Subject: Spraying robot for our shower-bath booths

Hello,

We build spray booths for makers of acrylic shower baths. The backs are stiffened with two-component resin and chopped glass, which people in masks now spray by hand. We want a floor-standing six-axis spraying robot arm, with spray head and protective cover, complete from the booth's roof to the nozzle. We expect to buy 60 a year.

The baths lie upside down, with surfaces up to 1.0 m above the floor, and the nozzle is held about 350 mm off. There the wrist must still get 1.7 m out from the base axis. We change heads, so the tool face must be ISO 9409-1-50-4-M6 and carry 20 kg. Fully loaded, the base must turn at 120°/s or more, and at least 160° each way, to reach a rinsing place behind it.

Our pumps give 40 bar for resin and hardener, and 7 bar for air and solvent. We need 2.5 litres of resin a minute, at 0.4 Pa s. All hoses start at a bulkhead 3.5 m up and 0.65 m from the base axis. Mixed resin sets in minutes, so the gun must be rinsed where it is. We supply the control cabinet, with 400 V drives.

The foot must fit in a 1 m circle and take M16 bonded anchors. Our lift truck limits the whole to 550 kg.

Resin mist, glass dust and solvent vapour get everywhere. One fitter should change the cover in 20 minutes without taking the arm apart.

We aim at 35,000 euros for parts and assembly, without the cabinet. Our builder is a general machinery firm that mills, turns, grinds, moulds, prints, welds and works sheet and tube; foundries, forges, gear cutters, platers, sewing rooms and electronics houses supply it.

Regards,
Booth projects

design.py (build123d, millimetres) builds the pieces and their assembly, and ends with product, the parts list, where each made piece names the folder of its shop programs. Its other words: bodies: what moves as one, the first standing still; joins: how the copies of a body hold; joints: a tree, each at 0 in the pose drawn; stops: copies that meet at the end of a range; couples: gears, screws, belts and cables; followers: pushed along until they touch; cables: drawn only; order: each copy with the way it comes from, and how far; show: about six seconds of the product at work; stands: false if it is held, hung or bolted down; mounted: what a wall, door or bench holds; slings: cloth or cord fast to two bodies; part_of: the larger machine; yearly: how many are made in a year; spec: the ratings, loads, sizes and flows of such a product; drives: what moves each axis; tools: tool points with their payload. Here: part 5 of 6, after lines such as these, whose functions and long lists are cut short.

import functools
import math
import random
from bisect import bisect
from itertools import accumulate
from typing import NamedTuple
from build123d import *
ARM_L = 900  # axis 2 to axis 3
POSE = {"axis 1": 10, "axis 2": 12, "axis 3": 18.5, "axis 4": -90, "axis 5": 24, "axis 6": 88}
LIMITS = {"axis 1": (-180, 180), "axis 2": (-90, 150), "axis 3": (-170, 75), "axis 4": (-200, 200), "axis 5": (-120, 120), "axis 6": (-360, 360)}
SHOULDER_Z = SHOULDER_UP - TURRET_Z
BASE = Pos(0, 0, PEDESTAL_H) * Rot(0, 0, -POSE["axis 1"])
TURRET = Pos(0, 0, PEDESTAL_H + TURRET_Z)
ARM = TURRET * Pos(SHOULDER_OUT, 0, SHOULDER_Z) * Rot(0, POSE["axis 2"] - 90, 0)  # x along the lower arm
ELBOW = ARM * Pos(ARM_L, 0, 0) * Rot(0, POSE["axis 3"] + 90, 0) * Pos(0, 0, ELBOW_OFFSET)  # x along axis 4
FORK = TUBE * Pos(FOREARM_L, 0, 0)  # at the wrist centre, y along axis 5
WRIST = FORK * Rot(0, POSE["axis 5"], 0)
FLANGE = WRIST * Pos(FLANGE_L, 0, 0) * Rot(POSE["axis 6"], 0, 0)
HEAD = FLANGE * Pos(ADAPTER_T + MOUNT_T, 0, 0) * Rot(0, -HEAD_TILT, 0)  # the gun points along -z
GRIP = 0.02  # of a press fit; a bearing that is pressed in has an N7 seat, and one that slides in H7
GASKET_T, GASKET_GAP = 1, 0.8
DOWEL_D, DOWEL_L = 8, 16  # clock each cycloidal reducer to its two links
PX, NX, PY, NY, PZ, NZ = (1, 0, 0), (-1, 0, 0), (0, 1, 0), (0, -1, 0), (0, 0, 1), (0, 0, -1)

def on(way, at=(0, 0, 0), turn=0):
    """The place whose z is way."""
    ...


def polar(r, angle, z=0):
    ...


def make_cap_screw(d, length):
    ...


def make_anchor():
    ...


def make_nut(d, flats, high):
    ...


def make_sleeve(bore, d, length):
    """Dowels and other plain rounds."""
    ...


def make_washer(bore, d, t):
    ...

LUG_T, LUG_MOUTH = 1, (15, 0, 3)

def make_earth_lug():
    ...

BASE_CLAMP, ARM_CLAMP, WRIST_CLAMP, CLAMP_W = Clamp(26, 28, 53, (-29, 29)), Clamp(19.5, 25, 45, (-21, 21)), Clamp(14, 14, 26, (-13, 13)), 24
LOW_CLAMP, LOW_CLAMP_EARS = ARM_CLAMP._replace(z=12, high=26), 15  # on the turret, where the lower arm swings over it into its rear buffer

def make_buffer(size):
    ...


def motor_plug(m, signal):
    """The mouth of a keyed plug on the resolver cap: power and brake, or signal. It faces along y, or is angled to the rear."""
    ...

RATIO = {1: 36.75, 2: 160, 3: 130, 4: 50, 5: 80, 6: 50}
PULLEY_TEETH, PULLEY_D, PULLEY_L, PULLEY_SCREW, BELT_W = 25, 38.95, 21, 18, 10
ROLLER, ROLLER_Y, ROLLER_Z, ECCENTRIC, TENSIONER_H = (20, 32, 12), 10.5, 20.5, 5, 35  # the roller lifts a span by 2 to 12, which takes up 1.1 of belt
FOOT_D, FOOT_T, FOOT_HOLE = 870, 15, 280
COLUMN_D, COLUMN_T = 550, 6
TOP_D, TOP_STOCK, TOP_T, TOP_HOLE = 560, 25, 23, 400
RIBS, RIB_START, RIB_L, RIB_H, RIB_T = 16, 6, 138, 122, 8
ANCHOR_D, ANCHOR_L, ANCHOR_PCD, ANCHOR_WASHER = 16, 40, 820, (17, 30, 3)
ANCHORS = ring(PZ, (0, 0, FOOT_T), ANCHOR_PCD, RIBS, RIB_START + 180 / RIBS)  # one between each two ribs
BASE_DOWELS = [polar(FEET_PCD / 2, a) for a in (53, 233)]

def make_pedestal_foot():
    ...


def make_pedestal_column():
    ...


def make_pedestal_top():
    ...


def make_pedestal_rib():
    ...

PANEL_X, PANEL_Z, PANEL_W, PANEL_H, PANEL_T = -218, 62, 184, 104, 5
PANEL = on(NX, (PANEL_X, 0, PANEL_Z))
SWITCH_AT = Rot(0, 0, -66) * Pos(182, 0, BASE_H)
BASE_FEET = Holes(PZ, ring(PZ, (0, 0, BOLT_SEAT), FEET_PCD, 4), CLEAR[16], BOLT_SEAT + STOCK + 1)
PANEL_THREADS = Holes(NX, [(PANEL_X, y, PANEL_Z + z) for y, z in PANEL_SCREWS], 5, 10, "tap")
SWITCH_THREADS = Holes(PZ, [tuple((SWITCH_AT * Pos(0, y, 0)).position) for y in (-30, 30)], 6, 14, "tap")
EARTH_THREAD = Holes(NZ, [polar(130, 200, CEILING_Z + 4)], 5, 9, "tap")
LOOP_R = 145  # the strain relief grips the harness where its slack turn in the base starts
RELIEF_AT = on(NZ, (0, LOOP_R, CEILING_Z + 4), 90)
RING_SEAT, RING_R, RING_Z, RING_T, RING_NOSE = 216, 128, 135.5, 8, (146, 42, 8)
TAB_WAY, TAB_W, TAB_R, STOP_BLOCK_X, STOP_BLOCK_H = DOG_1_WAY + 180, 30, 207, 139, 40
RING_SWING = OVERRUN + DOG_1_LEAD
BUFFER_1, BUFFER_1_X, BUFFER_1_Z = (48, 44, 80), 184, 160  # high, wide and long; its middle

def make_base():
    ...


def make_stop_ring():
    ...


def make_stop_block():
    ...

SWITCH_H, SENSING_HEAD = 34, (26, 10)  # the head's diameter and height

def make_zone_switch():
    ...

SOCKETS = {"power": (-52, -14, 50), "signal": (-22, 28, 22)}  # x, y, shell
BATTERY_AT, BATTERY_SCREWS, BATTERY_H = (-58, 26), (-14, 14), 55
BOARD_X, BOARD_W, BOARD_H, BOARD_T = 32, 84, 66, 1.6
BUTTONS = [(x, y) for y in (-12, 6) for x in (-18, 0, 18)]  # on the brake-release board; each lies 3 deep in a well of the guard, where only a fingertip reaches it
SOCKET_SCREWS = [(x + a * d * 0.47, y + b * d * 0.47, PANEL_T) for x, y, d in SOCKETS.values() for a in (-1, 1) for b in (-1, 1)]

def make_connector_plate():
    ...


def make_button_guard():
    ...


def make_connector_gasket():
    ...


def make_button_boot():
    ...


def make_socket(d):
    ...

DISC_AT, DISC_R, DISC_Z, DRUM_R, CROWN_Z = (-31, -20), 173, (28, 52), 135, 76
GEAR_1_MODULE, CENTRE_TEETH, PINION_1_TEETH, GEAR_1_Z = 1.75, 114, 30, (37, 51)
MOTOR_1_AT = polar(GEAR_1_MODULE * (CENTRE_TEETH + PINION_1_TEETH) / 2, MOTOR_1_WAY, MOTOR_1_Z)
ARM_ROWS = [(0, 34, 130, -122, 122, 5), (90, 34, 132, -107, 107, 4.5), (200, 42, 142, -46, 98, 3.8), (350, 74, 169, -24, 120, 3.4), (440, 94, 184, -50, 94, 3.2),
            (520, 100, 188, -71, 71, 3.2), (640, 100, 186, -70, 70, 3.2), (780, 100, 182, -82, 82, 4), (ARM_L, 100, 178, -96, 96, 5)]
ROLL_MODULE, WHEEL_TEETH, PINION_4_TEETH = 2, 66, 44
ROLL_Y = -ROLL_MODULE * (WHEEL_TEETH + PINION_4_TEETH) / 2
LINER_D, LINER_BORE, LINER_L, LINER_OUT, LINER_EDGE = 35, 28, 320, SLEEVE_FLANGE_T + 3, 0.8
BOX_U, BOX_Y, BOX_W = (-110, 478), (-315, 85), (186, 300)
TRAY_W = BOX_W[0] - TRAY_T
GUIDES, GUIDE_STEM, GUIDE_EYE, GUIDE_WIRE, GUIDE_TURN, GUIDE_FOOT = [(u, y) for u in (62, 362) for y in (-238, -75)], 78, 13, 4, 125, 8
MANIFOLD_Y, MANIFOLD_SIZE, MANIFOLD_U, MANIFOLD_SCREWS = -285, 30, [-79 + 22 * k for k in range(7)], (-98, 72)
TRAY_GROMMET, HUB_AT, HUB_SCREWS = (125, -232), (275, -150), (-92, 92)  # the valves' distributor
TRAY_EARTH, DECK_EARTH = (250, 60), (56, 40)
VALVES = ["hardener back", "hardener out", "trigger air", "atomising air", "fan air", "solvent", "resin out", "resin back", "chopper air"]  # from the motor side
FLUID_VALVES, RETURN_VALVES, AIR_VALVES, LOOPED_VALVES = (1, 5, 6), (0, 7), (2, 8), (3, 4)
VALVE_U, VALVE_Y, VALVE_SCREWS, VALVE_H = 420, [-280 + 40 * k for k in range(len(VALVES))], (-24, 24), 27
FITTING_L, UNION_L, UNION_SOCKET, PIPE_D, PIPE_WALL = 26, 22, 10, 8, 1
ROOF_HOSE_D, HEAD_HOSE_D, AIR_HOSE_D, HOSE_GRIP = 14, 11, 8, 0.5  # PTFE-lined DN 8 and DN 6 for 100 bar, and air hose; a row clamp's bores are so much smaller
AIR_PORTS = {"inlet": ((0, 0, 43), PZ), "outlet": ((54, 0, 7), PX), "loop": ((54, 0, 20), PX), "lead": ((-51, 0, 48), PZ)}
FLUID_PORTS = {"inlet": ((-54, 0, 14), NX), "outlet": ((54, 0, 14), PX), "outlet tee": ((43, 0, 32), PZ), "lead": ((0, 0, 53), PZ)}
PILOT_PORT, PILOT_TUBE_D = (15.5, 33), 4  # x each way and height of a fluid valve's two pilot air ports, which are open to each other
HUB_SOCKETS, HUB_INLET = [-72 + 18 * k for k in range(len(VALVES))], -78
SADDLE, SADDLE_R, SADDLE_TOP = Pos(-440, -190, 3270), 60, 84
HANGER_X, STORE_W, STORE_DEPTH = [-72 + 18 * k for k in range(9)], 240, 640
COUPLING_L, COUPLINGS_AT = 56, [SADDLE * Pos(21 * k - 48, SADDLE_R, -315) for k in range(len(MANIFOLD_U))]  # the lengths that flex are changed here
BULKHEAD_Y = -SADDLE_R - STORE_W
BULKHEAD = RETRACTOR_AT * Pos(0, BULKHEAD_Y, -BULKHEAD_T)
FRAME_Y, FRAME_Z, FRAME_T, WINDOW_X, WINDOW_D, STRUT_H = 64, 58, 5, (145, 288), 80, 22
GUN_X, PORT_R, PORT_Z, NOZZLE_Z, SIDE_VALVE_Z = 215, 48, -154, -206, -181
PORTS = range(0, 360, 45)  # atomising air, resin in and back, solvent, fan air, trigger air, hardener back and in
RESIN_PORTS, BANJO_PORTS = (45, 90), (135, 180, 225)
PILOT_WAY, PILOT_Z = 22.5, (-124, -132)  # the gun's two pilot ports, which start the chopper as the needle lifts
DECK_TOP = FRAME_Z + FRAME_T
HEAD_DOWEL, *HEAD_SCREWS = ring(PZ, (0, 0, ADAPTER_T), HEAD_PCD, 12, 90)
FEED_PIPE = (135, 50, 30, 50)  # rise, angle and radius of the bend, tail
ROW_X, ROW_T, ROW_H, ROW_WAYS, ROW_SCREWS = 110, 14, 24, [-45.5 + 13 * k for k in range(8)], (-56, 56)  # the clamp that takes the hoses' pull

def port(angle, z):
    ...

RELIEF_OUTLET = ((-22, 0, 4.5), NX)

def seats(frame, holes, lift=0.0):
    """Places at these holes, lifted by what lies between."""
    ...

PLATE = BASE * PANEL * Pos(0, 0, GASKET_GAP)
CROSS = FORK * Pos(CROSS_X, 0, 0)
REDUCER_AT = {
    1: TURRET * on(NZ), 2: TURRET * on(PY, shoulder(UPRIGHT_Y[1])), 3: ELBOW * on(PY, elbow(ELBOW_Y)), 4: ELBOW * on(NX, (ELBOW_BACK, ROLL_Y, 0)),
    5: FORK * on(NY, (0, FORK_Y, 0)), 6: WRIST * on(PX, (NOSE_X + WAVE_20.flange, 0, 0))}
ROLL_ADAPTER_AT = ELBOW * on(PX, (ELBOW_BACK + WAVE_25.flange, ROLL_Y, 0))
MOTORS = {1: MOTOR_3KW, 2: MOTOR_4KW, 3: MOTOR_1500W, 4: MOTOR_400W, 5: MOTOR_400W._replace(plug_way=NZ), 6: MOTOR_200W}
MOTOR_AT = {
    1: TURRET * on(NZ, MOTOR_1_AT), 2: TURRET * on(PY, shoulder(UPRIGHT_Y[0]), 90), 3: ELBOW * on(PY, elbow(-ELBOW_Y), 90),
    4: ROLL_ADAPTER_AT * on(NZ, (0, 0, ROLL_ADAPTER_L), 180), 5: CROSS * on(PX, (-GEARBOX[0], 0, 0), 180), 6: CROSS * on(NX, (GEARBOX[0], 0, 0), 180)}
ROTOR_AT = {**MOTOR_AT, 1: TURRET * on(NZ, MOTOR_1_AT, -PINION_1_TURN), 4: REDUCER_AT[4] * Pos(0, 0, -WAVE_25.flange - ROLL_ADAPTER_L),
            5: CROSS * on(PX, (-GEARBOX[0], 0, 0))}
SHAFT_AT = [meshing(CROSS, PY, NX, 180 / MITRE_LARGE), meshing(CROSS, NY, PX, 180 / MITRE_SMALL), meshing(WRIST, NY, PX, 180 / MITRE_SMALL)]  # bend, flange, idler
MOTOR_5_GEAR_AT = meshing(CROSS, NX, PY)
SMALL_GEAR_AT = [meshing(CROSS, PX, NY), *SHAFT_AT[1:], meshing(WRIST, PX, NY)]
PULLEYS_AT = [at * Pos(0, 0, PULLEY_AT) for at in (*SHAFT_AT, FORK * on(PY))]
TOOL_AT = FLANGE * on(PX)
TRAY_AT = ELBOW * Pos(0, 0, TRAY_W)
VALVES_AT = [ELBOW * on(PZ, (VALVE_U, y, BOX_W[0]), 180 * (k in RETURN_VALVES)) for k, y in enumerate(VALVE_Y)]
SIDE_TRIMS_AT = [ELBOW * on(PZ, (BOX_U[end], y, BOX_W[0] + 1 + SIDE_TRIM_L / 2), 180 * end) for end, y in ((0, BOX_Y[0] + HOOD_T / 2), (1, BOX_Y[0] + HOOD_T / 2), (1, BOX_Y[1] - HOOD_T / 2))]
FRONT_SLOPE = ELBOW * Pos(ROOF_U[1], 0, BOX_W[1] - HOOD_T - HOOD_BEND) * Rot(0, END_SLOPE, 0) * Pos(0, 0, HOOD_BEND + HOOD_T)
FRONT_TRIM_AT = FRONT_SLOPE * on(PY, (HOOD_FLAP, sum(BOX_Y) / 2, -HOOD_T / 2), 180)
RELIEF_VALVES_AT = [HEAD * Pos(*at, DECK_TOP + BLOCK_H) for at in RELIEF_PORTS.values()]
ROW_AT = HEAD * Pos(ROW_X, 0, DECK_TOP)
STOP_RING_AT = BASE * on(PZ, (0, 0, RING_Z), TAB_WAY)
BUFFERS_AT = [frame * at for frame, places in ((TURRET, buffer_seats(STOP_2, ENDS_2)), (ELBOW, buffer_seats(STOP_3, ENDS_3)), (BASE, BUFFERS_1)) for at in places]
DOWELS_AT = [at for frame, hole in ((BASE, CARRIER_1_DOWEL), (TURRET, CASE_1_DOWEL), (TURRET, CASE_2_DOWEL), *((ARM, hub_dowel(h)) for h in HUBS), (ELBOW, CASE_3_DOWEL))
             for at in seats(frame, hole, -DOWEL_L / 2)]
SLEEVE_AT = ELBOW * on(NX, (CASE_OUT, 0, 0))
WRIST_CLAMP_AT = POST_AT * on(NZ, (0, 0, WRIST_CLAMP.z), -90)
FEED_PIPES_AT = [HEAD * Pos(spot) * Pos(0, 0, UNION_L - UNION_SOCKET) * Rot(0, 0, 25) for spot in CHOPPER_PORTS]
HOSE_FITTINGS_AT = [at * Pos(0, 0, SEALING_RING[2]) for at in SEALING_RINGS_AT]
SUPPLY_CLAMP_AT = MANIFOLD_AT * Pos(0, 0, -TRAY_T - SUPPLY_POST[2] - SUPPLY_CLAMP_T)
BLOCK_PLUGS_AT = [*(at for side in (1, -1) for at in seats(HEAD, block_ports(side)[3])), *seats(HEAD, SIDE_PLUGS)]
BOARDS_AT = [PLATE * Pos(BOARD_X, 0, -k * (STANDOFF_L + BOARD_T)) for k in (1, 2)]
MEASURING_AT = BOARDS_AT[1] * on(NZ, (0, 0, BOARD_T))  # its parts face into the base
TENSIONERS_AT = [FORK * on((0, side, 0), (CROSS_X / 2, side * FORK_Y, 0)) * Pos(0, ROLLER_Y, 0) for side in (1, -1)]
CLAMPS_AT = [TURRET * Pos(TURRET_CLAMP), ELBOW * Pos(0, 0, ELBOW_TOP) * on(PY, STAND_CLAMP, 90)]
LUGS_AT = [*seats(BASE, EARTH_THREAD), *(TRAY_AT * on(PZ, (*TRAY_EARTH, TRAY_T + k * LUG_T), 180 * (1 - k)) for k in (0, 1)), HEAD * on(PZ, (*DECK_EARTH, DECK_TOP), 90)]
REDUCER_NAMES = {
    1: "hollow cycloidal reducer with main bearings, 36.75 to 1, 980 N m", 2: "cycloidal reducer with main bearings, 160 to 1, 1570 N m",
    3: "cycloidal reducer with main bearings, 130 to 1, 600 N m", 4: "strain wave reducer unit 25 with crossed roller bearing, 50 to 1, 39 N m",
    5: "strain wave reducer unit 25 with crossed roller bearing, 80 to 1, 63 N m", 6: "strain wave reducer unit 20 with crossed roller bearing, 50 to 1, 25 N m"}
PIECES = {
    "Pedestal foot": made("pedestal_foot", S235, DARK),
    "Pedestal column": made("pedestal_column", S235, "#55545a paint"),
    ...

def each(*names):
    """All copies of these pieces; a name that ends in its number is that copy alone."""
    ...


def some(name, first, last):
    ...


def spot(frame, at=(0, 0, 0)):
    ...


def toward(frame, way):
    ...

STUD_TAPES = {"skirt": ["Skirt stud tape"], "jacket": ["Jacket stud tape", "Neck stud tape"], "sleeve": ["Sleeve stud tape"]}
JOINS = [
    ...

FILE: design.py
    *([f"Suit {section} {side}-1", band, "sew"] for side in ("right", "left") for section, band in (
        ("skirt", "Hem elastic-1"), ("skirt", "Waist elastic-1"), ("jacket", "Waist elastic-1"), ("jacket", "Collar tab-1"), ("sleeve", "Cuff elastic-1"))),
    ["Arm strap-1", "Waist elastic-1", "sew"], ["Arm strap-1", "Lower arm-1", "tie"], ["Hem elastic-1", "Turret-1", "tie"], ["Cuff elastic-1", "Forearm tube-1", "tie"],
    ["Collar tab-1", "Gear case cover-1", "glue"],  # hook and loop, of which one half is stuck on
]


def hinge(name, parent, moves, frame, axis):
    joint = {"name": name, "type": "hinge", "on": parent, "moves": moves, "at": spot(frame), "axis": toward(frame, axis)}
    return {**joint, "range": [end - POSE[name] for end in LIMITS[name]]} if name in LIMITS else joint

# The ranges are the bare arm's; with hoses, suit and head fitted, the controller keeps axes 4 and 6 within half a turn each way, and axis 5 within 100 degrees
JOINTS = [
    hinge("axis 1", "base", "turret", TURRET, PZ), hinge("axis 2", "turret", "lower arm", ARM, PY), hinge("axis 3", "lower arm", "elbow", ARM * Pos(ARM_L, 0, 0), PY),
    hinge("axis 4", "elbow", "forearm", ELBOW, PX), hinge("axis 5", "forearm", "wrist", FORK, PY), hinge("axis 6", "wrist", "flange", FLANGE, PX),
    *(hinge(name, parent, name, frame, PZ) for name, parent, frame in (
        ("centre gear", "turret", TURRET), ("motor 1", "turret", TURRET * Pos(MOTOR_1_AT)), ("motor 2", "turret", MOTOR_AT[2]), ("motor 3", "elbow", MOTOR_AT[3]),
        ("roll pinion", "elbow", ROLL_ADAPTER_AT), ("motor 4", "elbow", ROLL_ADAPTER_AT),
        ("bend input", "forearm", PULLEYS_AT[3]), ("bend shaft", "forearm", SHAFT_AT[0]), ("motor 5", "forearm", MOTOR_5_GEAR_AT),
        ("flange input", "wrist", SMALL_GEAR_AT[3]), ("idler shaft", "wrist", SHAFT_AT[2]), ("flange shaft", "forearm", SHAFT_AT[1]), ("motor 6", "forearm", SMALL_GEAR_AT[0]),
        ("bend tensioner", "forearm", TENSIONERS_AT[0]), ("flange tensioner", "forearm", TENSIONERS_AT[1]))),
    {**hinge("stop ring", "base", "stop ring", BASE * Pos(0, 0, RING_Z), PZ), "range": [-round(RING_SWING, 2), round(RING_SWING, 2)]},
]
STOPS = [{"joint": "stop ring", "at": end, "between": ["Stop block-1", f"Base buffer-{k}"]} for k, end in enumerate(JOINTS[-1]["range"], 1)]
FOLLOWERS = [{"joint": "stop ring", "between": ["Stop block-1", "Turret-1"], "pushed": True}]


def geared(follows, drive, ratio, *between, **more):
    return {"follows": follows, "drive": drive, "ratio": ratio, "between": each(*between), **more}


COUPLES = [
    geared("centre gear", "axis 1", RATIO[1], "Reducer 1 centre gear", "Reducer 1 carrier", unit=True),
    geared("motor 1", "centre gear", -CENTRE_TEETH / PINION_1_TEETH, "Turret pinion", "Reducer 1 centre gear"),
    geared("motor 2", "axis 2", RATIO[2], "Reducer 2 input gear", "Reducer 2 carrier", unit=True),
    geared("motor 3", "axis 3", -RATIO[3], "Reducer 3 input gear", "Reducer 3 carrier", unit=True),
    geared("roll pinion", "axis 4", -WHEEL_TEETH / PINION_4_TEETH, "Roll pinion", "Roll wheel"),
    geared("motor 4", "roll pinion", -RATIO[4], "Reducer 4 wave generator", "Reducer 4 flexspline", unit=True),
    geared("bend input", "axis 5", -RATIO[5], "Reducer 5 wave generator", "Reducer 5 flexspline", unit=True),
    geared("bend shaft", "bend input", 1, "Pulley-1", "Pulley-4", belt="Timing belt-1"),
    geared("motor 5", "bend shaft", -1, "Motor mitre gear", "Large mitre gear"),
    geared("flange input", "axis 6", -RATIO[6], "Reducer 6 wave generator", "Reducer 6 flexspline", unit=True),
    geared("idler shaft", "flange input", -1, "Small mitre gear-3", "Small mitre gear-4"),
    geared("flange shaft", "idler shaft", 1, "Pulley-2", "Pulley-3", belt="Timing belt-2"),  # it also turns once for each turn of axis 5
    *(geared(f"{drive} tensioner", f"{drive} shaft", PULLEY_D / ROLLER[1], f"Tensioner roller-{k}", f"Pulley-{k}", belt=f"Timing belt-{k}") for k, drive in ((1, "bend"), (2, "flange"))),
    geared("motor 6", "flange shaft", -1, "Small mitre gear-1", "Small mitre gear-2"),
]
# Axes 2 and 3 are capped at speeds from which their buffers can stop them
DRIVES = [{"joint": f"axis {k}", "by": each(f"Motor {k} stator", f"Motor {k} rotor"), "rated": rated, "peak": peak, "speed": speed, "brake": True, **more}
          for k, rated, peak, speed, more in ((1, 980, 2000, 150, {}), (2, 1570, 3000, 70, {}), (3, 530, 1000, 100, {}), (4, 58, 100, 320, {}), (5, 63, 100, 320, {}),
                                              (6, 21, 50, 450, {"with": "axis 5"}))]


# ---------------------------------------------------------------- order of assembly
def put(frame, way, travel, *names):
    return {"put": each(*names), "from": toward(frame, way), "travel": travel}


def led(frame, name, *moves):
    return {"put": each(name), "path": [toward(frame, move) for move in moves]}


def group(name, first, *steps):
    return {"group": name, "steps": [{"put": each(*first)}, *steps]}


def motor_parts(k):
    return [f"Motor {k} {part}" for part in ("stator", "rotor", "brake", "resolver")]


def reducer_parts(k):
    return [name for name, piece in PIECES.items() if piece.get("bought") == REDUCER_NAMES[k]]


def sealed_reducer(k, *more):
    at = REDUCER_AT[k]
    return group(f"reducer {k}", reducer_parts(k), put(at, NZ, 80, f"Reducer {k} O-ring"), put(at, PZ, 20, f"Carrier {k} O-ring"), *more), put(at, PZ, 150, f"@reducer {k}")


def buffers(name, first, travel=60):
    return [put(BUFFERS_AT[first + k], PZ, travel, *copies) for k in (0, 1) for copies in ([f"{name}-{k + 1}"], some("Buffer screw", 2 * (first + k) + 1, 2 * (first + k) + 2))]


def sealed_motor(k):
    """Motor 2 or 3. Once its input gear is screwed on, the two come out together."""
    at = MOTOR_AT[k]
    return (group(f"motor {k}", motor_parts(k), put(at, PZ, 60, f"Motor O-ring-{k}")), put(at, NZ, 120, f"@motor {k}"), put(at, NZ, MOTORS[k].resolver + 20, f"Motor {k} screw"),
            put(at, PZ, 120, f"Input gear {k} screw"))


def rings(name, k=1):
    return f"{name} inner ring-{k}", f"{name} outer ring-{k}"


def shaft_unit(k, housing, gear, screw):
    at = SHAFT_AT[k - 1]
    return group(f"shaft unit {k}", [housing], put(at, PZ, 40, *rings("Shaft bearing", 2 * k)), put(at, NZ, 100, f"Wrist shaft-{k}"),
                 put(at, NZ, 40, *rings("Shaft bearing", 2 * k - 1)), put(at, NZ, 40, f"Shim ring-{2 * k - 1}"), put(at, PZ, 40, f"Shim ring-{2 * k}"), put(at, PX, 50, f"Shaft key-{2 * k}"),
                 led(at, f"Shaft key-{2 * k - 1}", (4, 0, 0), (0, 0, -30)), put(at, NZ, 40, gear), put(at, PY, 40, f"Gear set screw-{screw}"))


WORLD = Pos(0, 0, 0)
ORDER = [
    {"put": each("Pedestal foot")}, {"put": each("Roof bulkhead"), "from": NZ, "travel": 60},
    *(put(WORLD, PZ, 150, name) for name in ("Pedestal column", "Pedestal rib", "Pedestal top", "Base dowel", "Anchor stud", "Anchor washer", "Anchor nut")),
    put(WORLD, PZ, 30, "Retractor arm"), put(WORLD, PZ, 40, "Retractor arm screw"), put(WORLD, NZ, 40, "Hose retractor", "Hose saddle"), put(WORLD, PZ, 30, "Retractor nut"),
    group("connector plate", ["Connector plate"], put(PLATE, PZ, 40, "Power socket", "Signal socket", "Light pipe"), put(PLATE, PZ, 40, "Socket screw"), put(PLATE, NZ, 20, "Button boot"),
          put(PLATE, PZ, 30, "Button guard"), put(PLATE, PZ, 30, "Button guard screw"),
          put(PLATE, NZ, 30, "Backup battery", *some("Standoff", 1, 4)), put(PLATE, NZ, 30, "Battery screw", "Brake release board"), put(PLATE, NZ, 30, *some("Standoff", 5, 8)),
          put(PLATE, NZ, 30, "Measuring board"), put(PLATE, NZ, 30, "Board screw")),
    group("axis 1", ["Turret"], put(WORLD, NZ, 100, "Cable tube seal", "Reducer dowel-2"), *buffers("Shoulder buffer", 0), *sealed_reducer(1, put(WORLD, PZ, 30, *rings("Centre bearing"))),
          put(WORLD, NZ, 100, "Zone vane"), put(WORLD, NZ, 100, "Reducer 1 screw"), put(WORLD, PX, 60, "Drain cock"),
          group("base", ["Base"], *buffers("Base buffer", 4, 95), group("stop ring", ["Stop ring"], put(WORLD, PZ, 30, "Stop block")), put(WORLD, PZ, 70, "@stop ring"),
                put(WORLD, PZ, 70, "Reducer dowel-1"), put(WORLD, NZ, 160, "Earth lug-1", "Strain relief"), put(WORLD, NZ, 160, "Base earth screw", "Strain relief screw")),
          group("cable tube", ["Cable tube"], put(WORLD, PZ, 180, "Cable tube O-ring")),
          *(put(WORLD, NZ, 320, name) for name in ("@base", "Carrier 1 screw", "@cable tube", "Cable guide", "Cable tube screw"))),
    put(WORLD, PZ, 60, "@axis 1"), put(WORLD, PZ, 120, "Base bolt"), put(BASE * SWITCH_AT, PX, 100, "Zone switch"), put(WORLD, PZ, 50, "Zone switch screw"),
    put(PLATE, PZ, 20, "Connector gasket"), put(PLATE, PZ, 100, "@connector plate"), put(PLATE, PZ, 40, "Connector plate screw"),
    put(WORLD, PZ, 30, "Oil plug-1", "Turret clamp"), put(WORLD, PZ, 70, "Turret clamp screw"), put(WORLD, NY, 30, "Oil plug-2", "Oil plug-3"),
    group("motor 1", motor_parts(1), put(WORLD, NZ, 70, "Turret pinion", "Motor O-ring-1"), put(ROTOR_AT[1], PY, 30, "Pinion set screw")),
    put(WORLD, PZ, 320, "@motor 1"), put(WORLD, PZ, 260, "Motor 1 screw"),
    put(WORLD, PY, 30, "Reducer dowel-3"), *sealed_reducer(2), put(WORLD, PY, 100, "Reducer 2 screw"), *sealed_motor(2),
    group("lower arm", ["Lower arm"], put(WORLD, NY, 80, "Shoulder dog", "Elbow dog", "Reducer dowel-4", "Reducer dowel-5")),
    put(WORLD, PY, 200, "@lower arm"), put(WORLD, PY, 150, "Carrier 2 washer"), put(WORLD, PY, 150, "Carrier 2 screw"),
    group("elbow", ["Elbow housing"], put(ELBOW, NX, 40, *rings("Rear roll bearing")), put(ELBOW, PX, 30, "Neck seal"), put(ELBOW, PY, 30, "Reducer dowel-6"),
          *buffers("Elbow buffer", 2), *sealed_reducer(3), put(ELBOW, PY, 80, "Reducer 3 screw"),
          *sealed_motor(3), put(ELBOW, NY, 30, "Oil plug-4", "Oil plug-5"), put(ELBOW, NX, 30, *some("Gear case dowel", 1, 2), "Gear case O-ring"),
          group("roll drive", ["Gear case"], put(ELBOW, NX, 70, "Rear roll seal", *some("Gear case dowel", 3, 4)), put(ELBOW, PX, 30, "Oil plug-6", "Oil plug-7"),
                put(ELBOW, PX, 60, *reducer_parts(4)), put(ELBOW, PX, 60, "Roll adapter"), put(ELBOW, PX, 60, "Reducer 4 screw"),
                put(ELBOW, PX, 60, *motor_parts(4)), put(ELBOW, PX, 170, "Motor 4 screw"), put(ELBOW, PZ, 60, "Hub set screw"), put(ELBOW, PZ, 20, "Blanking plug-1"),
                *(put(ELBOW, NX, 60, name) for name in ("Roll pinion", "Roll pinion screw"))),
          put(ELBOW, NX, 220, "@roll drive"), put(ELBOW, NX, 90, "Gear case screw"),
          group("forearm tube", ["Forearm tube"], put(ELBOW, NX, 320, "Neck ring", "Cable sleeve seal"), put(ELBOW, NX, 320, *rings("Front roll bearing"))),
          put(ELBOW, PX, 320, "@forearm tube"), put(ELBOW, NX, 90, "Roll O-ring"), put(ELBOW, NX, 90, "Roll spacer"),
          *(put(ELBOW, NX, 70, name) for name in ("Roll key", "Roll wheel", "Roll tab washer", "Roll lock nut", "Gear case gasket", "Gear case cover", "Gear cover screw")),
          group("cable sleeve", ["Cable sleeve"], put(ELBOW, PX, 40, "Cable liner")), put(ELBOW, NX, LINER_L + 10, "@cable sleeve"), put(ELBOW, NX, 70, "Cable sleeve screw")),
    put(WORLD, NY, 150, "@elbow"), put(WORLD, PY, 130, "Carrier 3 washer"), put(WORLD, PY, 130, "Carrier 3 screw"),
    put(WORLD, PY, 60, "Shoulder cover", "Elbow cover"), put(WORLD, PY, 60, "Arm cover screw", "Grommet"),
    group("wrist motors", ["Bevel gearbox"],
          group("motor 5", motor_parts(5), put(FORK, PX, 40, "Large gear spacer"), put(FORK, PX, 40, "Motor mitre gear"), put(MOTOR_5_GEAR_AT, PY, 40, "Gear set screw-1")),
          group("motor 6", motor_parts(6), put(FORK, NX, 40, "Small gear spacer-1"), put(FORK, NX, 40, "Small mitre gear-1"), put(SMALL_GEAR_AT[0], PY, 40, "Gear set screw-3")),
          put(FORK, NX, 50, "@motor 5"), put(FORK, PX, 50, "@motor 6"), put(FORK, NX, 170, "Motor 5 screw"), put(FORK, PX, 150, "Motor 6 screw"), put(FORK, NX, 130, "Motor holder")),
    shaft_unit(1, "Cartridge-1", "Large mitre gear", 2), shaft_unit(2, "Cartridge-2", "Small mitre gear-2", 4), shaft_unit(3, "Trunnion", "Small mitre gear-3", 5),
    group("reducer 6", reducer_parts(6), put(WRIST, NX, 40, "Small gear spacer-2"), put(WRIST, NX, 40, "Small mitre gear-4"), put(SMALL_GEAR_AT[3], PY, 50, "Gear set screw-6")),
    group("wrist", ["Fork"],
          {**put(FORK, NZ, 260, "@wrist motors"), "turn": {"at": spot(CROSS), "axis": toward(FORK, NY), "angle": 90}},  # swivelled in through the two hatches
          put(FORK, PY, 70, "@shaft unit 1"), put(FORK, NY, 70, "@shaft unit 2"), put(FORK, PY, 50, *some("Cartridge screw", 1, 4)), put(FORK, NY, 50, *some("Cartridge screw", 5, 8)),
          put(FORK, PZ, 40, "Motor holder screw", "Oil plug-8"), put(FORK, NZ, 40, "Holder set screw"), put(FORK, NX, 20, "Fork dowel", "Clamp post"),
          put(FORK, NX, 50, "Clamp post screw"), put(FORK, NZ, 90, "Forearm clamp"), put(FORK, NZ, 90, "Forearm clamp screw"),
          put(FORK, PX, 130, "Wrist body"), put(FORK, PY, 50, *reducer_parts(5)), put(FORK, PY, 50, "Reducer 5 screw"),
          put(FORK, NY, 110, "Wrist body screw"), put(FORK, NY, 70, "@shaft unit 3"), put(FORK, NY, 80, "Trunnion screw"), put(FORK, NY, 70, *rings("Support bearing")), put(FORK, NY, 50, "Trunnion circlip"),
          put(WRIST, PX, 70, "@reducer 6"), put(WRIST, PX, 50, "Reducer 6 screw", "Tool flange"), put(WRIST, PX, 50, "Tool flange screw"),
          put(FORK, NY, 20, "Blanking plug-2"),
          put(FORK, PY, 40, "Pulley-1", "Pulley-4"), put(FORK, NY, 40, "Pulley-2", "Pulley-3"), *(put(at, PY, 30, f"Pulley set screw-{k}") for k, at in enumerate(PULLEYS_AT, 1)),
          {"put": each("Timing belt"), "in_place": "wound"},  # endless: each slides on with its two pulleys, before its tensioner
          *(step for k, side, hatch in ((1, 1, "Front"), (2, -1, "Rear")) for step in (
              put(FORK, (0, side, 0), 60, f"Tensioner stud-{k}", f"Tensioner roller-{k}"), put(FORK, (0, side, 0), 60, f"Tensioner screw-{k}", f"Belt cover gasket-{k}"),
              put(FORK, (0, side, 0), 60, f"Belt cover-{k}"), put(FORK, (0, side, 0), 60, *some("Belt cover screw", 6 * k - 5, 6 * k)),
              *(put(FORK, (0, 0, side), 30, f"{hatch} access {part}") for part in ("gasket", "cover")), put(FORK, (0, 0, side), 30, *some("Access cover screw", 6 * k - 5, 6 * k))))),
    put(FORK, PX, 40, "@wrist"), *(put(FORK, NX, 40, screw) for screw in each("Fork screw")),
    put(ELBOW, PZ, 100, "Box stand"), put(ELBOW, PZ, 150, "Box stand screw"), put(ELBOW, PY, 30, "Harness clamp"), put(ELBOW, PY, 60, "Elbow clamp screw"),
    group("valve tray", ["Box tray"], put(ELBOW, NZ, 40, "Box guard"), put(ELBOW, PZ, 40, "Box guard screw", "Supply manifold"), put(ELBOW, NZ, 40, "Manifold post"),
          *(put(ELBOW, way, 40, *some(name, first, first + 6)) for way, first in ((NZ, 1), (PY, 8)) for name in ("Sealing ring", "Hose fitting")),
          put(ELBOW, NZ, 40, "Supply clamp"), put(ELBOW, NZ, 40, "Supply clamp screw"),
          put(ELBOW, PZ, 60, "Fluid valve", "Return valve", "Air valve", "Looped air valve", "Valve distributor", "Tray grommet", "Earth lug-2"),
          put(ELBOW, PZ, 60, "Valve screw", "Earth lug-3"), put(ELBOW, PZ, 30, "Pilot plug"), put(ELBOW, PZ, 30, "Earth screw-1"), put(ELBOW, NZ, 30, "Earth nut-1")),
    put(ELBOW, PZ, 100, "@valve tray"), put(ELBOW, PZ, 60, "Box tray screw"),
    group("hood", ["Box hood"], put(ELBOW, NY, 20, "Rear hood doubler", "Front hood doubler"), put(FRONT_SLOPE, PZ, 20, "Hood seam strip"),
          put(ELBOW, PZ, 20, *some("Guide nut", 1, 4)), put(ELBOW, PZ, 30, "Roving guide"), put(ELBOW, NZ, 120, *some("Guide nut", 5, 8)),
          put(ELBOW, NY, 20, "Latch keeper"), put(ELBOW, NY, 20, "Keeper rivet"),
          *(put(at, NX, 20, f"Side edge trim-{k}") for k, at in enumerate(SIDE_TRIMS_AT, 1)), put(FRONT_TRIM_AT, NX, 20, "Front edge trim")),
    put(ELBOW, PZ, 100, "@hood"), put(ELBOW, PY, 20, "Box hood screw"), put(ELBOW, NY, 30, "Toggle latch"), put(ELBOW, NY, 30, "Latch rivet"),
    group("head adapter", ["Head adapter"], put(FLANGE, NX, 30, "Tool dowel-1"), put(FLANGE, PX, 30, "Tool dowel-2")), put(FLANGE, PX, 30, "@head adapter"),
    put(FLANGE, PX, 40, "Head adapter screw"),
    group("head frame", ["Head deck"], put(HEAD, NZ, 30, "Window plate"), put(FLANGE, NX, 30, "Head mount"), put(HEAD, NY, 30, "Head strut"), put(HEAD, PY, 30, "Head cheek")),
    put(FLANGE, PX, 30, "@head frame"), *(led(TOOL_AT, f"Head screw-{k}", (0, 0, 30), (-x, -y, 0), (-200, 0, 0)) for k, (x, y, _) in enumerate(HEAD_SCREWS, 1)),
    put(HEAD, PZ, 20, "Earth lug-4", "Hose row clamp"), put(HEAD, PZ, 45, "Earth screw-2", "Row clamp screw"), put(HEAD, NZ, 20, "Earth nut-2", "Row clamp nut"),
    group("chopper", ["Chopper"], put(HEAD, NZ, 30, "Fibre chute"), put(HEAD, NZ, 30, "Chute screw")), put(HEAD, PY, 60, "@chopper"), put(HEAD, NY, 40, "Chopper screw"),
    put(HEAD, PZ, 40, "Resin block", "Hardener block", "Check valve", "Banjo fitting"), put(HEAD, NZ, 130, *some("Pipe union", 1, 8)), put(HEAD, PZ, 60, *some("Pipe union", 9, 11)),
    group("gun", ["Spray gun"], put(HEAD, NZ, 20, "Spray tip"), *(put(HEAD * Rot(0, 0, a), PX, 30, f"Pipe elbow-{k}") for k, a in enumerate(PORTS, 1)),
          put(HEAD, PY, 30, "Side valve-1"), put(HEAD, NY, 30, "Side valve-2"), put(HEAD, PZ, 200, "Riser pipe")),
    put(HEAD, NZ, 280, "@gun"), put(HEAD, PZ, 80, "Gun screw"), *(put(HEAD, NX, 12, *some(name, 15, 18)) for name in ("Sealing ring", "Hose fitting")),
    *(put(at, PZ, 20, f"Block plug-{k}") for k, at in enumerate(BLOCK_PLUGS_AT, 1)),
    *(put(HEAD, PZ, 15, f"Feed pipe-{k}") for k in (1, 2, 3)), put(HEAD, PZ, 15, "Relief valve", "Short gauge stem", "Long gauge stem"),
    *(put(HEAD, PZ, 12, f"Gauge-{k}", f"Gauge dial-{k}", f"Gauge needle-{k}") for k in (3, 2, 1)),
    *({"put": each(name), "in_place": "tied"} for name in ("Hem elastic", "Cuff elastic", "Arm strap", "Waist elastic", "Cable tie", "Hose tie")),
    put(WORLD, NZ, 80, "Hose coupling"), put(ELBOW, NX, 40, "Collar tab"),
    *(step for section, tapes in STUD_TAPES.items() for step in (
        group(section, tapes, put(WORLD, NY, 60, f"Suit {section} right"), put(WORLD, PY, 60, f"Suit {section} left")), {"put": [f"@{section}"], "in_place": "wound"})),
]


# ---------------------------------------------------------------- cables and hoses
def via(body, frame, *points):
    """Stations of a run: each a point, or a point and the way the run heads there."""
    return [(body, Vector(spot(frame, p[0])), Vector(toward(frame, p[1]))) if len(p) == 2 else (body, Vector(spot(frame, p)), None) for p in points]


def beside(stations, aside=(0, 0)):
    """The stations of one strand of a bundle, all with their headings."""
    out, x = [], Vector(0.3, 0.8, 0.5)
    for k, (body, at, way) in enumerate(stations):
        if way is None:
            way = sum(((b[1] - a[1]).normalized() for a, b in zip(stations[max(k - 1, 0):], stations[max(k, 1):k + 2])), Vector())
        way = way.normalized()
        x = (x - way * x.dot(way)).normalized()
        out.append((body, at + x * aside[0] + way.cross(x) * aside[1], way))
    return out


def cable(d, finish, stations):
    return {"d": d, "finish": finish, "through": [[body, [round(v, 2) for v in at], [round(v, 3) for v in way]] for body, at, way in beside(stations)]}


def in_a_clamp(c=ARM_CLAMP, way=1):
    return [((0, side * way * CLAMP_W * 0.6, c.z), (0, way, 0)) for side in (-1, 1)]


def bow(centre, start, ahead, r, angle):
    """Stations on an arc round the centre, which begins on the side of start and heads ahead there."""
    a, b = Vector(start), Vector(ahead)
    return [(Vector(centre) + a * x + b * y, b * x - a * y) for x, y, _ in (polar(r, turn) for turn in range(0, angle + 1, 30))]


def service_loop(down, up):
    """Hangs from the base into the pedestal. It lets the connector plate come 250 out, to plug the boards and to change the battery."""
    a, b = (Vector(*at, -SERVICE_DEPTH) for at in (down, up))
    return via("base", BASE, ((*down, -10), NZ), *bow((a + b) / 2, (a - b).normalized(), NZ, (a - b).length / 2, 180), ((*up, 0), PZ))


# From the strain relief to the turret's clamp the harness is free for 1.1 m, so axis 1 twists it by under 170 degrees a metre.
SERVICE_DEPTH = 110
UP_THE_TUBE = [
    *service_loop((-125, 0), (-80, 115)), *via("base", BASE * RELIEF_AT, *in_a_clamp(BASE_CLAMP, -1)),
    *via("base", BASE, *((polar(LOOP_R, a, z), polar(1, a - 90, -0.15)) for a, z in ((45, 84), (0, 68), (-45, 50))), (-15, -132, 34), (-70, -75, 28), (-42, -14, 36)),
    *via("base", TURRET, ((0, 0, -112), PZ), ((0, 0, 10), PZ), ((0, 0, CROWN_Z - 12), PZ))]
TO_THE_ELBOW = [
    *via("turret", TURRET, (-3, 24, 94)), *via("turret", CLAMPS_AT[0], *in_a_clamp(LOW_CLAMP)), *via("turret", TURRET, (14, 180, 106), (85, 238, 172)),
    *via("lower arm", ARM, ((0, 175, 0), NY), ((0, 134, 0), NY), ((50, 88, 0), PX), *((x, (y0 + y1) / 2, (z0 + z1) / 2) for x, y0, y1, z0, z1, _ in ARM_ROWS[2:5]),
         ((640, 143, 0), PX), ((ARM_L - 45, 140, 0), PX), ((ARM_L, 184, 0), (0.3, 1, 0))),
    *via("elbow", ELBOW, (30, 220, -80), ((66, 174, -28), NY), (72, 110, 20), (60, 76, 86)), *via("elbow", CLAMPS_AT[1], *in_a_clamp()), *via("elbow", ELBOW, (-52, 68, 108))]
TO_THE_WRIST = [*via("elbow", ELBOW, (-170, 62, 112), (-244, 28, 58)), *via("elbow", SLEEVE_AT, *(((0, 0, LINER_OUT - z), NZ) for z in (0, LINER_L))),
                *via("forearm", WRIST_CLAMP_AT, *in_a_clamp(WRIST_CLAMP))]
POWER_D = {1: 10, 2: 10, 3: 8, 4: 7.5, 5: 7.5, 6: 7.5}
STRANDS = [  # each run of the harness, and where each motor's power and resolver cable is packed in it: radius and angle
    (UP_THE_TUBE, {1: ((8.3, 95), (11.1, 185)), 2: ((8.3, 253), (11, 210)), 3: ((9.3, 34), (7, 197)), 4: ((9.6, 327), (11.1, 359)), 5: ((2.4, 351), (3.7, 162)), 6: ((9.6, 153), (11.1, 294))}),
    (TO_THE_ELBOW, {3: ((6.3, 66), (8, 187)), 4: ((6.5, 329), (8, 16)), 5: ((6.5, 234), (0.5, 184)), 6: ((6.5, 140), (8, 282))}),
    (TO_THE_WRIST, {5: ((3.75, 234), (4.7, 144)), 6: ((3.75, 54), (4.7, 324))})]
RESOLVER_HEADERS = [(x, y) for y in (-26, 26) for x in (-20, 0, 20)]  # on the measuring board
LINK_HEADER, BATTERY_HEADER, BRAKE_HEADER, HEADER_H = (-34, 6), (-34, -13), (0, 24), 6


def last_stretch(k, side):
    """From the bundle to the motor; side is 1 for the resolver's cable and -1 for the power cable."""
    y = 0.19 * MOTORS[k].square * side
    return {
        1: via("turret", TURRET, (-34 - 6 * side, -36, 122), (-42, -118, 172 + 6 * side), (MOTOR_1_AT[0] + y + 18, -168 + 5 * side, 252)),
        2: via("turret", TURRET, (-36 - 5 * side, -26, 146), (-36, -110, 205 + 7 * side), (-10, -310, SHOULDER_Z - y)),
        3: via("elbow", ELBOW, (-99, 10, 90 + 4 * side), (-96, -100, 78 + 4 * side), (-92 + 4 * side, -156, 50), (-88 + 4 * side, -178, 6), (-110, -208, -63 - 0.6 * y)),
        4: via("elbow", ELBOW, (-97, 12, 106 + 3 * side), (-92, -72, 103 + 3 * side), (-40, ROLL_Y - 0.4 * y, 90), (18, ROLL_Y - y, 74)),
        5: via("forearm", FORK, (-478, -8, -11) if side > 0 else (-461, 11, -19)),
        6: via("forearm", FORK, *([(-475, 3, -2), (-453, -29, 0), (-420, -35, 0)] if side > 0 else [(-476, 6, 10), (-452, 21, 20), (-418, 32, 16)]),
               (-380, -43 * side, 5), (-345, -43 * side, 10), (-307, -33 * side, 38), (-265, -y, 50), (-162, -y, 56), (-119, -y, 45)),
    }[k]


def at_socket(name, x=0, y=0, way=NZ):
    return via("base", PLATE, ((SOCKETS[name][0] + x, SOCKETS[name][1] + y, PANEL_T - 16), way))


def at_header(at, way):
    return via("base", MEASURING_AT, ((*at, HEADER_H), way))


def at_lug(body, k, way):
    return via(body, LUGS_AT[k], (LUG_MOUTH, (way[0], 0, 0.4 * way[0])))


def motor_cable(k, signal):
    start = at_header(RESOLVER_HEADERS[k - 1], PZ) if signal else at_socket("power", *polar(12, 60 * k)[:2])
    middle, bundle = [], []
    for run, places in STRANDS:
        if k in places:
            middle += run
            bundle += beside(middle, polar(*places[k][signal]))[len(bundle):]
    stretch = last_stretch(k, 1 if signal else -1)
    plug = via(stretch[-1][0], MOTOR_AT[k], (motor_plug(MOTORS[k], signal), -Vector(MOTORS[k].plug_way)))
    return cable(4.5 if signal else POWER_D[k], "#2f7d3a plastic" if signal else "#e0701c plastic", start + bundle + stretch + plug)


def over_the_saddle(k):
    """From the bulkhead through the spare loop to the hose's place in the saddle."""
    x, low = HANGER_X[k], STORE_W / 2 - STORE_DEPTH
    return via("base", BULKHEAD, ((x, 0, -30), NZ)) + via("base", SADDLE, *bow((x, BULKHEAD_Y + STORE_W / 2, low), NY, NZ, STORE_W / 2, 180), *bow((x, 0, 0), NY, PZ, SADDLE_R, 180))


def hanging(*points):
    return [*via("base", WORLD, *points[:-3]), *via("turret", WORLD, *points[-3:-1]), *via("elbow", WORLD, points[-1])]


def at_fitting(k, way):
    return via("elbow" if k < 2 * len(MANIFOLD_U) else "flange", HOSE_FITTINGS_AT[k], ((0, 0, FITTING_L), way))


def at_valve(k, name, sense):
    """Sense is 1 for a line that starts at this port, and -1 for one that ends there."""
    mouth, way = (FLUID_PORTS if k in FLUID_VALVES + RETURN_VALVES else AIR_PORTS)[name]
    return via("elbow", VALVES_AT[k], (mouth, Vector(way) * sense))


# Each hose from the roof, and its valve. After spraying, the solvent valve flushes the mixing chamber and the tip.
SUPPLIES = [("air", 8), ("resin", 7), ("resin", 6), ("solvent", 5), ("air", 4), ("hardener", 1), ("hardener", 0)]
# Resin of 0.4 Pa s loses 7.8 bar for each litre a minute: 2.8 in the roof hose, 0.4 in the box, 3.2 in the head's hose, 0.8 in block and pipe, and 0.6 in the tip.
# Three litres a minute thus take 24 bar, and 9 more for the jet and the valve. The relief valves open at 50; nothing that is wetted is rated under 60.
PRESSURE = {"resin": 40, "hardener": 40, "solvent": 7, "air": 7}  # bar, from the booth's pumps
PAIRED = (4, 6)  # these hoses hang tied to the one before, and part from it in the loop
SUPPLY_LOOPS = [
    [(-530, -178, 2280), (-474, -186, 1990), (-214, -200, 1819), (44, -235, 1914), (176, -265, 2087)],
    [(-560, -150, 2270), (-500, -165, 1960), (-228, -190, 1797), (-12, -200, 1862), (130, -225, 2030)],
    [(-456, -128, 2330), (-420, -110, 2076), (-200, -30, 1765), (-85, -15, 1900), (163, -165, 2104)],
    [(-438, -118, 2294), (-404, -98, 2056), (-209, -16, 1778), (-82, -24, 1932), (160, -186, 2100)],
    [(-195, -45, 1775), (-70, -35, 1930), (172, -180, 2094)],
    [(-371, -130, 2754), (-363, -130, 2546), (-352, -120, 2300), (-322, -100, 2010), (-194, -2, 1792), (-84, 8, 1950), (186, -160, 2122)],
    [(-180, -60, 1800), (-66, -55, 1960), (150, -200, 2075)]]
CONTROL_D, EARTH_D, TIED = 12, 7, (4, 6, 7)
CONTROL_RUN = (hanging((-590, -165, 2270), (-515, -185, 1935), (-207, -208, 1779), (12, -222, 1848), (186, -258, 2043))
               + via("elbow", ELBOW, (-168, -295, -20), (-123, -316, 69), (-87, -322, 103), (5, -338, 150), (85, -282, 112), ((*TRAY_GROMMET, TRAY_W), PZ)))
CONTROL_PAIR = [beside(CONTROL_RUN, polar(k * (CONTROL_D + EARTH_D) / 2, 270)) for k in (0, 1)]


def tied(first, second):
    """The places of ties at the stations of two lines that lie side by side."""
    return [Plane(at, x_dir=other - at, z_dir=way).location for (_, at, way), (_, other, _) in zip(first, second)]


def supply_drop(k):
    """Where a hose hangs free under its coupling."""
    mate = k - (k in PAIRED)
    return beside(via("base", COUPLINGS_AT[mate], ((0, 0, 0), NZ)) + hanging(*SUPPLY_LOOPS[mate]), polar(ROOF_HOSE_D * (k - mate), 70))[1:-3]


TIES_AT = [at for k, at in enumerate(tied(*CONTROL_PAIR)) if k in TIED]
HOSE_TIES_AT = [at for k in PAIRED for at in tied(supply_drop(k - 1), supply_drop(k))]


def supply_hose(k):
    coupled = via("base", COUPLINGS_AT[k], *(((0, 0, end * COUPLING_L / 2), NZ) for end in (1, -1)))
    under = via("elbow", ELBOW, (MANIFOLD_U[k] - 46 - 12 * k, MANIFOLD_Y + 22 + 2 * k, 56 - 4 * k)) + via("elbow", SUPPLY_CLAMP_AT, ((MANIFOLD_U[k], 0, 0), PZ))
    return cable(ROOF_HOSE_D, "black rubber", over_the_saddle(k + 2) + coupled + supply_drop(k) + hanging(*SUPPLY_LOOPS[k][-3:]) + under + at_fitting(k, NZ))


def valve_cable(k):
    """The valves' control cable, and the box's earth lead, which is tied to it."""
    ends = [via("elbow", ELBOW, (185, HUB_AT[1] + HUB_INLET, BOX_W[0] + 48), ((HUB_AT[0] - 30, HUB_AT[1] + HUB_INLET, BOX_W[0] + 15), (1, 0, -0.4))),
            via("elbow", ELBOW, (140, -190, BOX_W[0] + 30), (170, 10, BOX_W[0] + 16)) + at_lug("elbow", 1, NX)]
    return cable((CONTROL_D, EARTH_D)[k], ("#e0481c plastic", "#5a5a5e plastic")[k], over_the_saddle(1 - k) + CONTROL_PAIR[k] + ends[k])


def valve_hose(k):
    """From the manifold to a valve's inlet, or to a return valve's outlet."""
    (medium, valve), y = SUPPLIES[k], VALVE_Y[SUPPLIES[k][1]]
    over = [(300, y + 12, BOX_W[0] + 84), *bow((VALVE_U - 30, y, BOX_W[0] + 48), PZ, PX, 30, 90)] if medium == "air" else [(HUB_AT[0] - 10, y, BOX_W[0] + 70)]
    run = via("elbow", ELBOW, (MANIFOLD_U[k] + 56, max(y - 8, -76 - 18 * k), BOX_W[0] + 50), *over)
    return cable({"resin": ROOF_HOSE_D, "air": AIR_HOSE_D}.get(medium, HEAD_HOSE_D), "black rubber",
                 at_fitting(len(SUPPLIES) + k, PZ) + run + at_valve(valve, "outlet" if valve in RETURN_VALVES else "inlet", -1))


def pilot_tube(k, end):
    """Brings pilot air to the front (1) or rear (-1) port of a fluid valve from the next valve."""
    x, z, r = VALVE_U + end * PILOT_PORT[0], BOX_W[0] + PILOT_PORT[1], (VALVE_Y[1] - VALVE_Y[0]) / 2
    if k + 1 in AIR_VALVES:
        run = at_valve(k + 1, "loop", 1) + via("elbow", VALVES_AT[k + 1], (76, -12, 42), (42, -34, 60)) + via("elbow", ELBOW, ((x, VALVE_Y[k], z), NZ))
    else:
        run = via("elbow", ELBOW, *bow((x, VALVE_Y[k] + r, z), PY, PZ, r, 180))
    return cable(PILOT_TUBE_D, "#8a2a2e plastic", run)


# The head's hoses make a slack bow beside the sleeve. The shortest is 1,400 from valve to row clamp, and the wrist's whole travel asks for 1,160
HEAD_BOW = [(585, 290, 40), (590, 420, -25), (660, 470, -100), (770, 410, -115), (880, 300, -70)]


def head_run(k):
    """From the front of the box through the bow on the far side of the sleeve to the head."""
    y, lane = VALVE_Y[k], k - len(VALVES) // 2
    across = [((BOX_U[1] + 52, y + 58, 174), (0, 1, -0.3)), (BOX_U[1] + 34 + 6 * k, 24 + 8 * k, 112 + 9 * k)] if k < 6 else [(BOX_U[1] + 68, y + 52, 168 + 6 * (k - 6))]
    r = 84 - 4 * k  # of the turn into the row clamp
    over = ((ROW_X - ROW_T / 2 - r, ROW_WAYS[k] + r, DECK_TOP + 12 + 11 * (k % 2)), (0.2, -1, 0)) if k < len(ROW_WAYS) else (70, 150, 10)
    slack = [(u + 3 * lane, y, w + 13 * lane) for u, y, w in HEAD_BOW]
    return via("elbow", ELBOW, *across, (548 + 11 * k, 138 + 4 * k, 88 + 5 * k), *slack[:2]) + via("forearm", ELBOW, *slack[2:]) + via("flange", HEAD, over)


def head_hose(k):
    """From a valve's outlet, or a return valve's inlet, through the row clamp to its port on the head."""
    def on_the_deck(angle, *mouths):
        return via("flange", HEAD * Pos(port(angle, DECK_TOP)), *((mouth, PX) for mouth in mouths))

    ports = {"resin out": at_fitting(14, NZ), "resin back": at_fitting(15, NZ), "hardener out": at_fitting(16, NZ), "hardener back": at_fitting(17, NZ),
             **{name: on_the_deck(angle, (-20, 0, 13)) for name, angle in zip(("solvent", "fan air", "trigger air"), BANJO_PORTS)},
             "atomising air": on_the_deck(0, (-92, -8, 26), (-24, 0, 20)), "chopper air": via("flange", HEAD, ((140, 108, -4), PX))}
    clamped = via("flange", ROW_AT, *(((side * ROW_T / 2, y, ROW_H / 2), PX) for y in ROW_WAYS[k:k + 1] for side in (-1, 1)))
    return cable(HEAD_HOSE_D, "black rubber", at_valve(k, "inlet" if k in RETURN_VALVES else "outlet", 1) + head_run(k) + clamped + ports[VALVES[k]])


def relief_hose(k, at):
    """From the tank side of a return valve, beside its hose, to the relief valve on the head."""
    out = via("elbow", ELBOW, (VALVE_U - 10, VALVE_Y[k] + 16, BOX_W[0] + 66), (BOX_U[1] - 4, VALVE_Y[k] + 18, BOX_W[0] + 30))
    return cable(6, "black rubber", at_valve(k, "outlet tee", 1) + out + beside(head_run(k), (9, 0)) + via("flange", at, (-100, 8, -14), (RELIEF_OUTLET[0], PX)))


def guide_eye(k):
    return GUIDES[k][0], GUIDES[k][1] - GUIDE_EYE, BOX_W[1] + GUIDE_STEM


FEED_MOUTH = FEED_PIPES_AT[1] * Pos(-FEED_PIPE[2], 0, FEED_PIPE[0]) * Rot(0, -FEED_PIPE[1], 0) * Pos(FEED_PIPE[2], 0, FEED_PIPE[3])

# The controller stands in a cabinet of its own; its stop buttons and the booth's door switches open two contactors ahead of the drives and drop the brakes.
# Every rail is fused in the cabinet. Each power cable has an earth core to its motor, which is bolted to bare metal; the base has an earth screw of its own.
# Power socket, 18 poles and earth: 3 x 400 V from six drives, peak 20, 27, 11, 4, 4 and 2 A. Motors 1 and 2 have 2.5 mm2 cores, motor 3 has 1 mm2, the others 0.75 mm2.
# Power socket, 12 poles: a switched 24 V and a 0 V for each brake, 4 A in all, which go on as a pair in its power cable.
# Power socket, 2 poles: a steady 24 V and 0 V for the brake release board, which feeds each brake by a button and a MOSFET. Two of the 34 poles are spare.
# Signal socket: 24 V, 0.3 A and RS-485 for the measuring board, which excites and reads the six resolvers and thermistors.
# Battery: 3.6 V, cut off while the board's 5 V stands. Without it the board reads the resolvers in short bursts and goes on counting turns, on 0.2 mA: 16 months.
# Signal socket: two 24 V channels of the zone switch, to the safety input.
# Roof bulkhead: 24 V, 1.2 A on nine outputs for the solenoid valves, through the red cable and the distributor; the grey lead earths the box, and a second lead the head.
CABLES = [
    *(motor_cable(k, signal) for k in MOTORS for signal in (False, True)),
    cable(4, "grey plastic", at_socket("power") + via("base", PLATE, (-40, -2, -44), (-24, 22, -44), (-6, 37, -24), (4, 33, -7)) + via("base", BOARDS_AT[0], ((BRAKE_HEADER[0] - 11, BRAKE_HEADER[1], 6), PX))),
    cable(4, "grey plastic", at_socket("signal", 4) + via("base", PLATE, (-20, 18, -58)) + at_header(LINK_HEADER, NZ)),
    *(cable(1.2, colour, via("base", PLATE, ((BATTERY_AT[0], BATTERY_AT[1] + 2 * k, -BATTERY_H), NZ), (-28, 22 + 1.5 * k, -74)) + at_header((BATTERY_HEADER[0], BATTERY_HEADER[1] - 0.625 * k), NZ))
      for k, colour in ((1, "red plastic"), (-1, "black plastic"))),
    cable(4, "yellow plastic", at_socket("signal", -4) + service_loop((-165, -30), (-125, -125))
          + via("base", BASE, (-95, -155, 42), (-10, -180, 56)) + via("base", BASE * SWITCH_AT, ((0, 0, -34), PZ), ((0, 0, 0), PZ))),
    cable(4, "#9ab52a plastic", at_socket("power", -14, -14) + service_loop((-135, -60), (-98, -92)) + via("base", BASE, (-80, -68, 88)) + at_lug("base", 0, NX)),  # the arm's earth
    cable(4, "black plastic", at_lug("elbow", 2, PX) + via("elbow", ELBOW, (340, 68, BOX_W[0] + 12), (BOX_U[1] + 10, 70, BOX_W[0] + 10), (644, 178, 136))  # the head's earth
          + beside(head_run(8), (9, 0))[-len(HEAD_BOW) - 1:-1] + via("flange", HEAD, (30, 130, DECK_TOP + 20)) + at_lug("flange", 3, NX)),
    *map(supply_hose, range(len(SUPPLIES))), *map(valve_cable, range(2)), *map(valve_hose, range(len(SUPPLIES))),
    *map(head_hose, range(len(VALVES))), *map(relief_hose, RETURN_VALVES, RELIEF_VALVES_AT), *map(pilot_tube, (7, 6, 5, 1, 0), (1, -1, 1, 1, -1)),
    *(cable(3.5, "black plastic", via("elbow", ELBOW, ((HUB_AT[0], HUB_AT[1] + y, BOX_W[0] + 39), PZ), (VALVE_U - 78, VALVE_Y[k], BOX_W[0] + 72)) + at_valve(k, "lead", -1)) for k, y in enumerate(HUB_SOCKETS)),
    *(cable(6, "#1d5a46 plastic", at_valve(k, "loop", 1) + via("elbow", VALVES_AT[k], (76, -12, 42), (34, -34, 70)) + at_valve(k - 1, "inlet", -1)) for k in LOOPED_VALVES),  # spray air
    *(cable(6, "#e6d2c4 plastic", via("flange", HEAD, ((282, 130, z), PX), (296, 100, z - 30), (284, 48, end + 8)) + via("flange", HEAD * Pos(GUN_X, 0, end) * Rot(0, 0, PILOT_WAY), ((23, 0, 0), NX)))
      for z, end in zip((-50, -76), PILOT_Z)),
    cable(3, "#ece8dc plastic", via("elbow", ELBOW, (322, -75, 570), (guide_eye(3), (1, 0, -1)), (536, 60, 215), (640, 140, 160), (960, 190, 90)) + via("flange", FEED_MOUTH, ((0, 0, 0), NZ))),  # glass roving
    cable(3, "#ece8dc plastic", via("elbow", ELBOW, (19, -88, BOX_W[1] + 2), (guide_eye(1), (1, 0, 0.4)), (210, -88, BOX_W[1] + 66), guide_eye(3))),
]

if __name__ == "__main__":
    assembly = Compound(children=[
        Pos(0, 0, 0) * make_pedestal_foot(),  # Pedestal foot-1
        Pos(0, 0, FOOT_T) * make_pedestal_column(),  # Pedestal column-1
        *[at * make_pedestal_rib() for at in [Rot(0, 0, RIB_START + 360 * k / RIBS) * on(NY, (COLUMN_D / 2, RIB_T / 2, FOOT_T)) for k in range(RIBS)]],  # Pedestal rib
        BASE * Pos(0, 0, -TOP_T) * make_pedestal_top(),  # Pedestal top-1
        *[at * make_anchor() for at in [Pos(x, y, ANCHOR_L) for x, y, _ in ANCHORS]],  # Anchor stud
        *[at * make_washer(*ANCHOR_WASHER) for at in [Pos(spot) for spot in ANCHORS]],  # Anchor washer
        *[at * make_nut(ANCHOR_D, 24, 14.8) for at in [Pos(x, y, z + ANCHOR_WASHER[2]) for x, y, z in ANCHORS]],  # Anchor nut
        BASE * make_base(),  # Base-1
        *[at * make_sleeve(0, 12 + GRIP, 28) for at in [BASE * Pos(x, y, -14) for x, y, _ in BASE_DOWELS]],  # Base dowel
        *[at * make_cap_screw(16, 80) for at in seats(BASE, BASE_FEET)],  # Base bolt
        STOP_RING_AT * make_stop_ring(),  # Stop ring-1
        STOP_RING_AT * Pos(STOP_BLOCK_X, 0, RING_T) * make_stop_block(),  # Stop block-1
        *[at * make_buffer(BUFFER_1) for at in BUFFERS_AT[4:]],  # Base buffer
        *[at * make_sleeve(0, DOWEL_D + GRIP, DOWEL_L) for at in DOWELS_AT],  # Reducer dowel
        BASE * SWITCH_AT * make_zone_switch(),  # Zone switch-1
        *[at * make_cap_screw(6, 45) for at in seats(BASE, SWITCH_THREADS, SWITCH_H)],  # Zone switch screw
        PLATE * make_connector_plate(),  # Connector plate-1
        BASE * PANEL * make_connector_gasket(),  # Connector gasket-1
        *[at * make_cap_screw(5, 14) for at in seats(BASE, PANEL_THREADS, PANEL_T + GASKET_GAP)],  # Connector plate screw
        *[at * make_earth_lug() for at in LUGS_AT],  # Earth lug
        *[at * make_cap_screw(5, 8) for at in seats(BASE, EARTH_THREAD, LUG_T)],  # Base earth screw
        *[at * make_cap_screw(5, 12) for at in [at * Pos(0, 0, LUG_T) for at in LUGS_AT[2:]]],  # Earth screw
        *[at * make_nut(5, 8, 4.7) for at in [TRAY_AT * on(NZ, (*TRAY_EARTH, 0)), HEAD * on(NZ, (*DECK_EARTH, FRAME_Z))]],  # Earth nut
        PLATE * Pos(*SOCKETS["power"][:2], PANEL_T) * make_socket(SOCKETS["power"][2]),  # Power socket-1
        PLATE * Pos(*SOCKETS["signal"][:2], PANEL_T) * make_socket(SOCKETS["signal"][2]),  # Signal socket-1
        *[at * make_cap_screw(3, 8) for at in [PLATE * Pos(x, y, z + 3) for x, y, z in SOCKET_SCREWS]],  # Socket screw
        *[at * make_button_boot() for at in [PLATE * Pos(BOARD_X + x, y, 0) for x, y in BUTTONS]],  # Button boot
        PLATE * Pos(BOARD_X, 0, PANEL_T) * make_button_guard(),  # Button guard-1
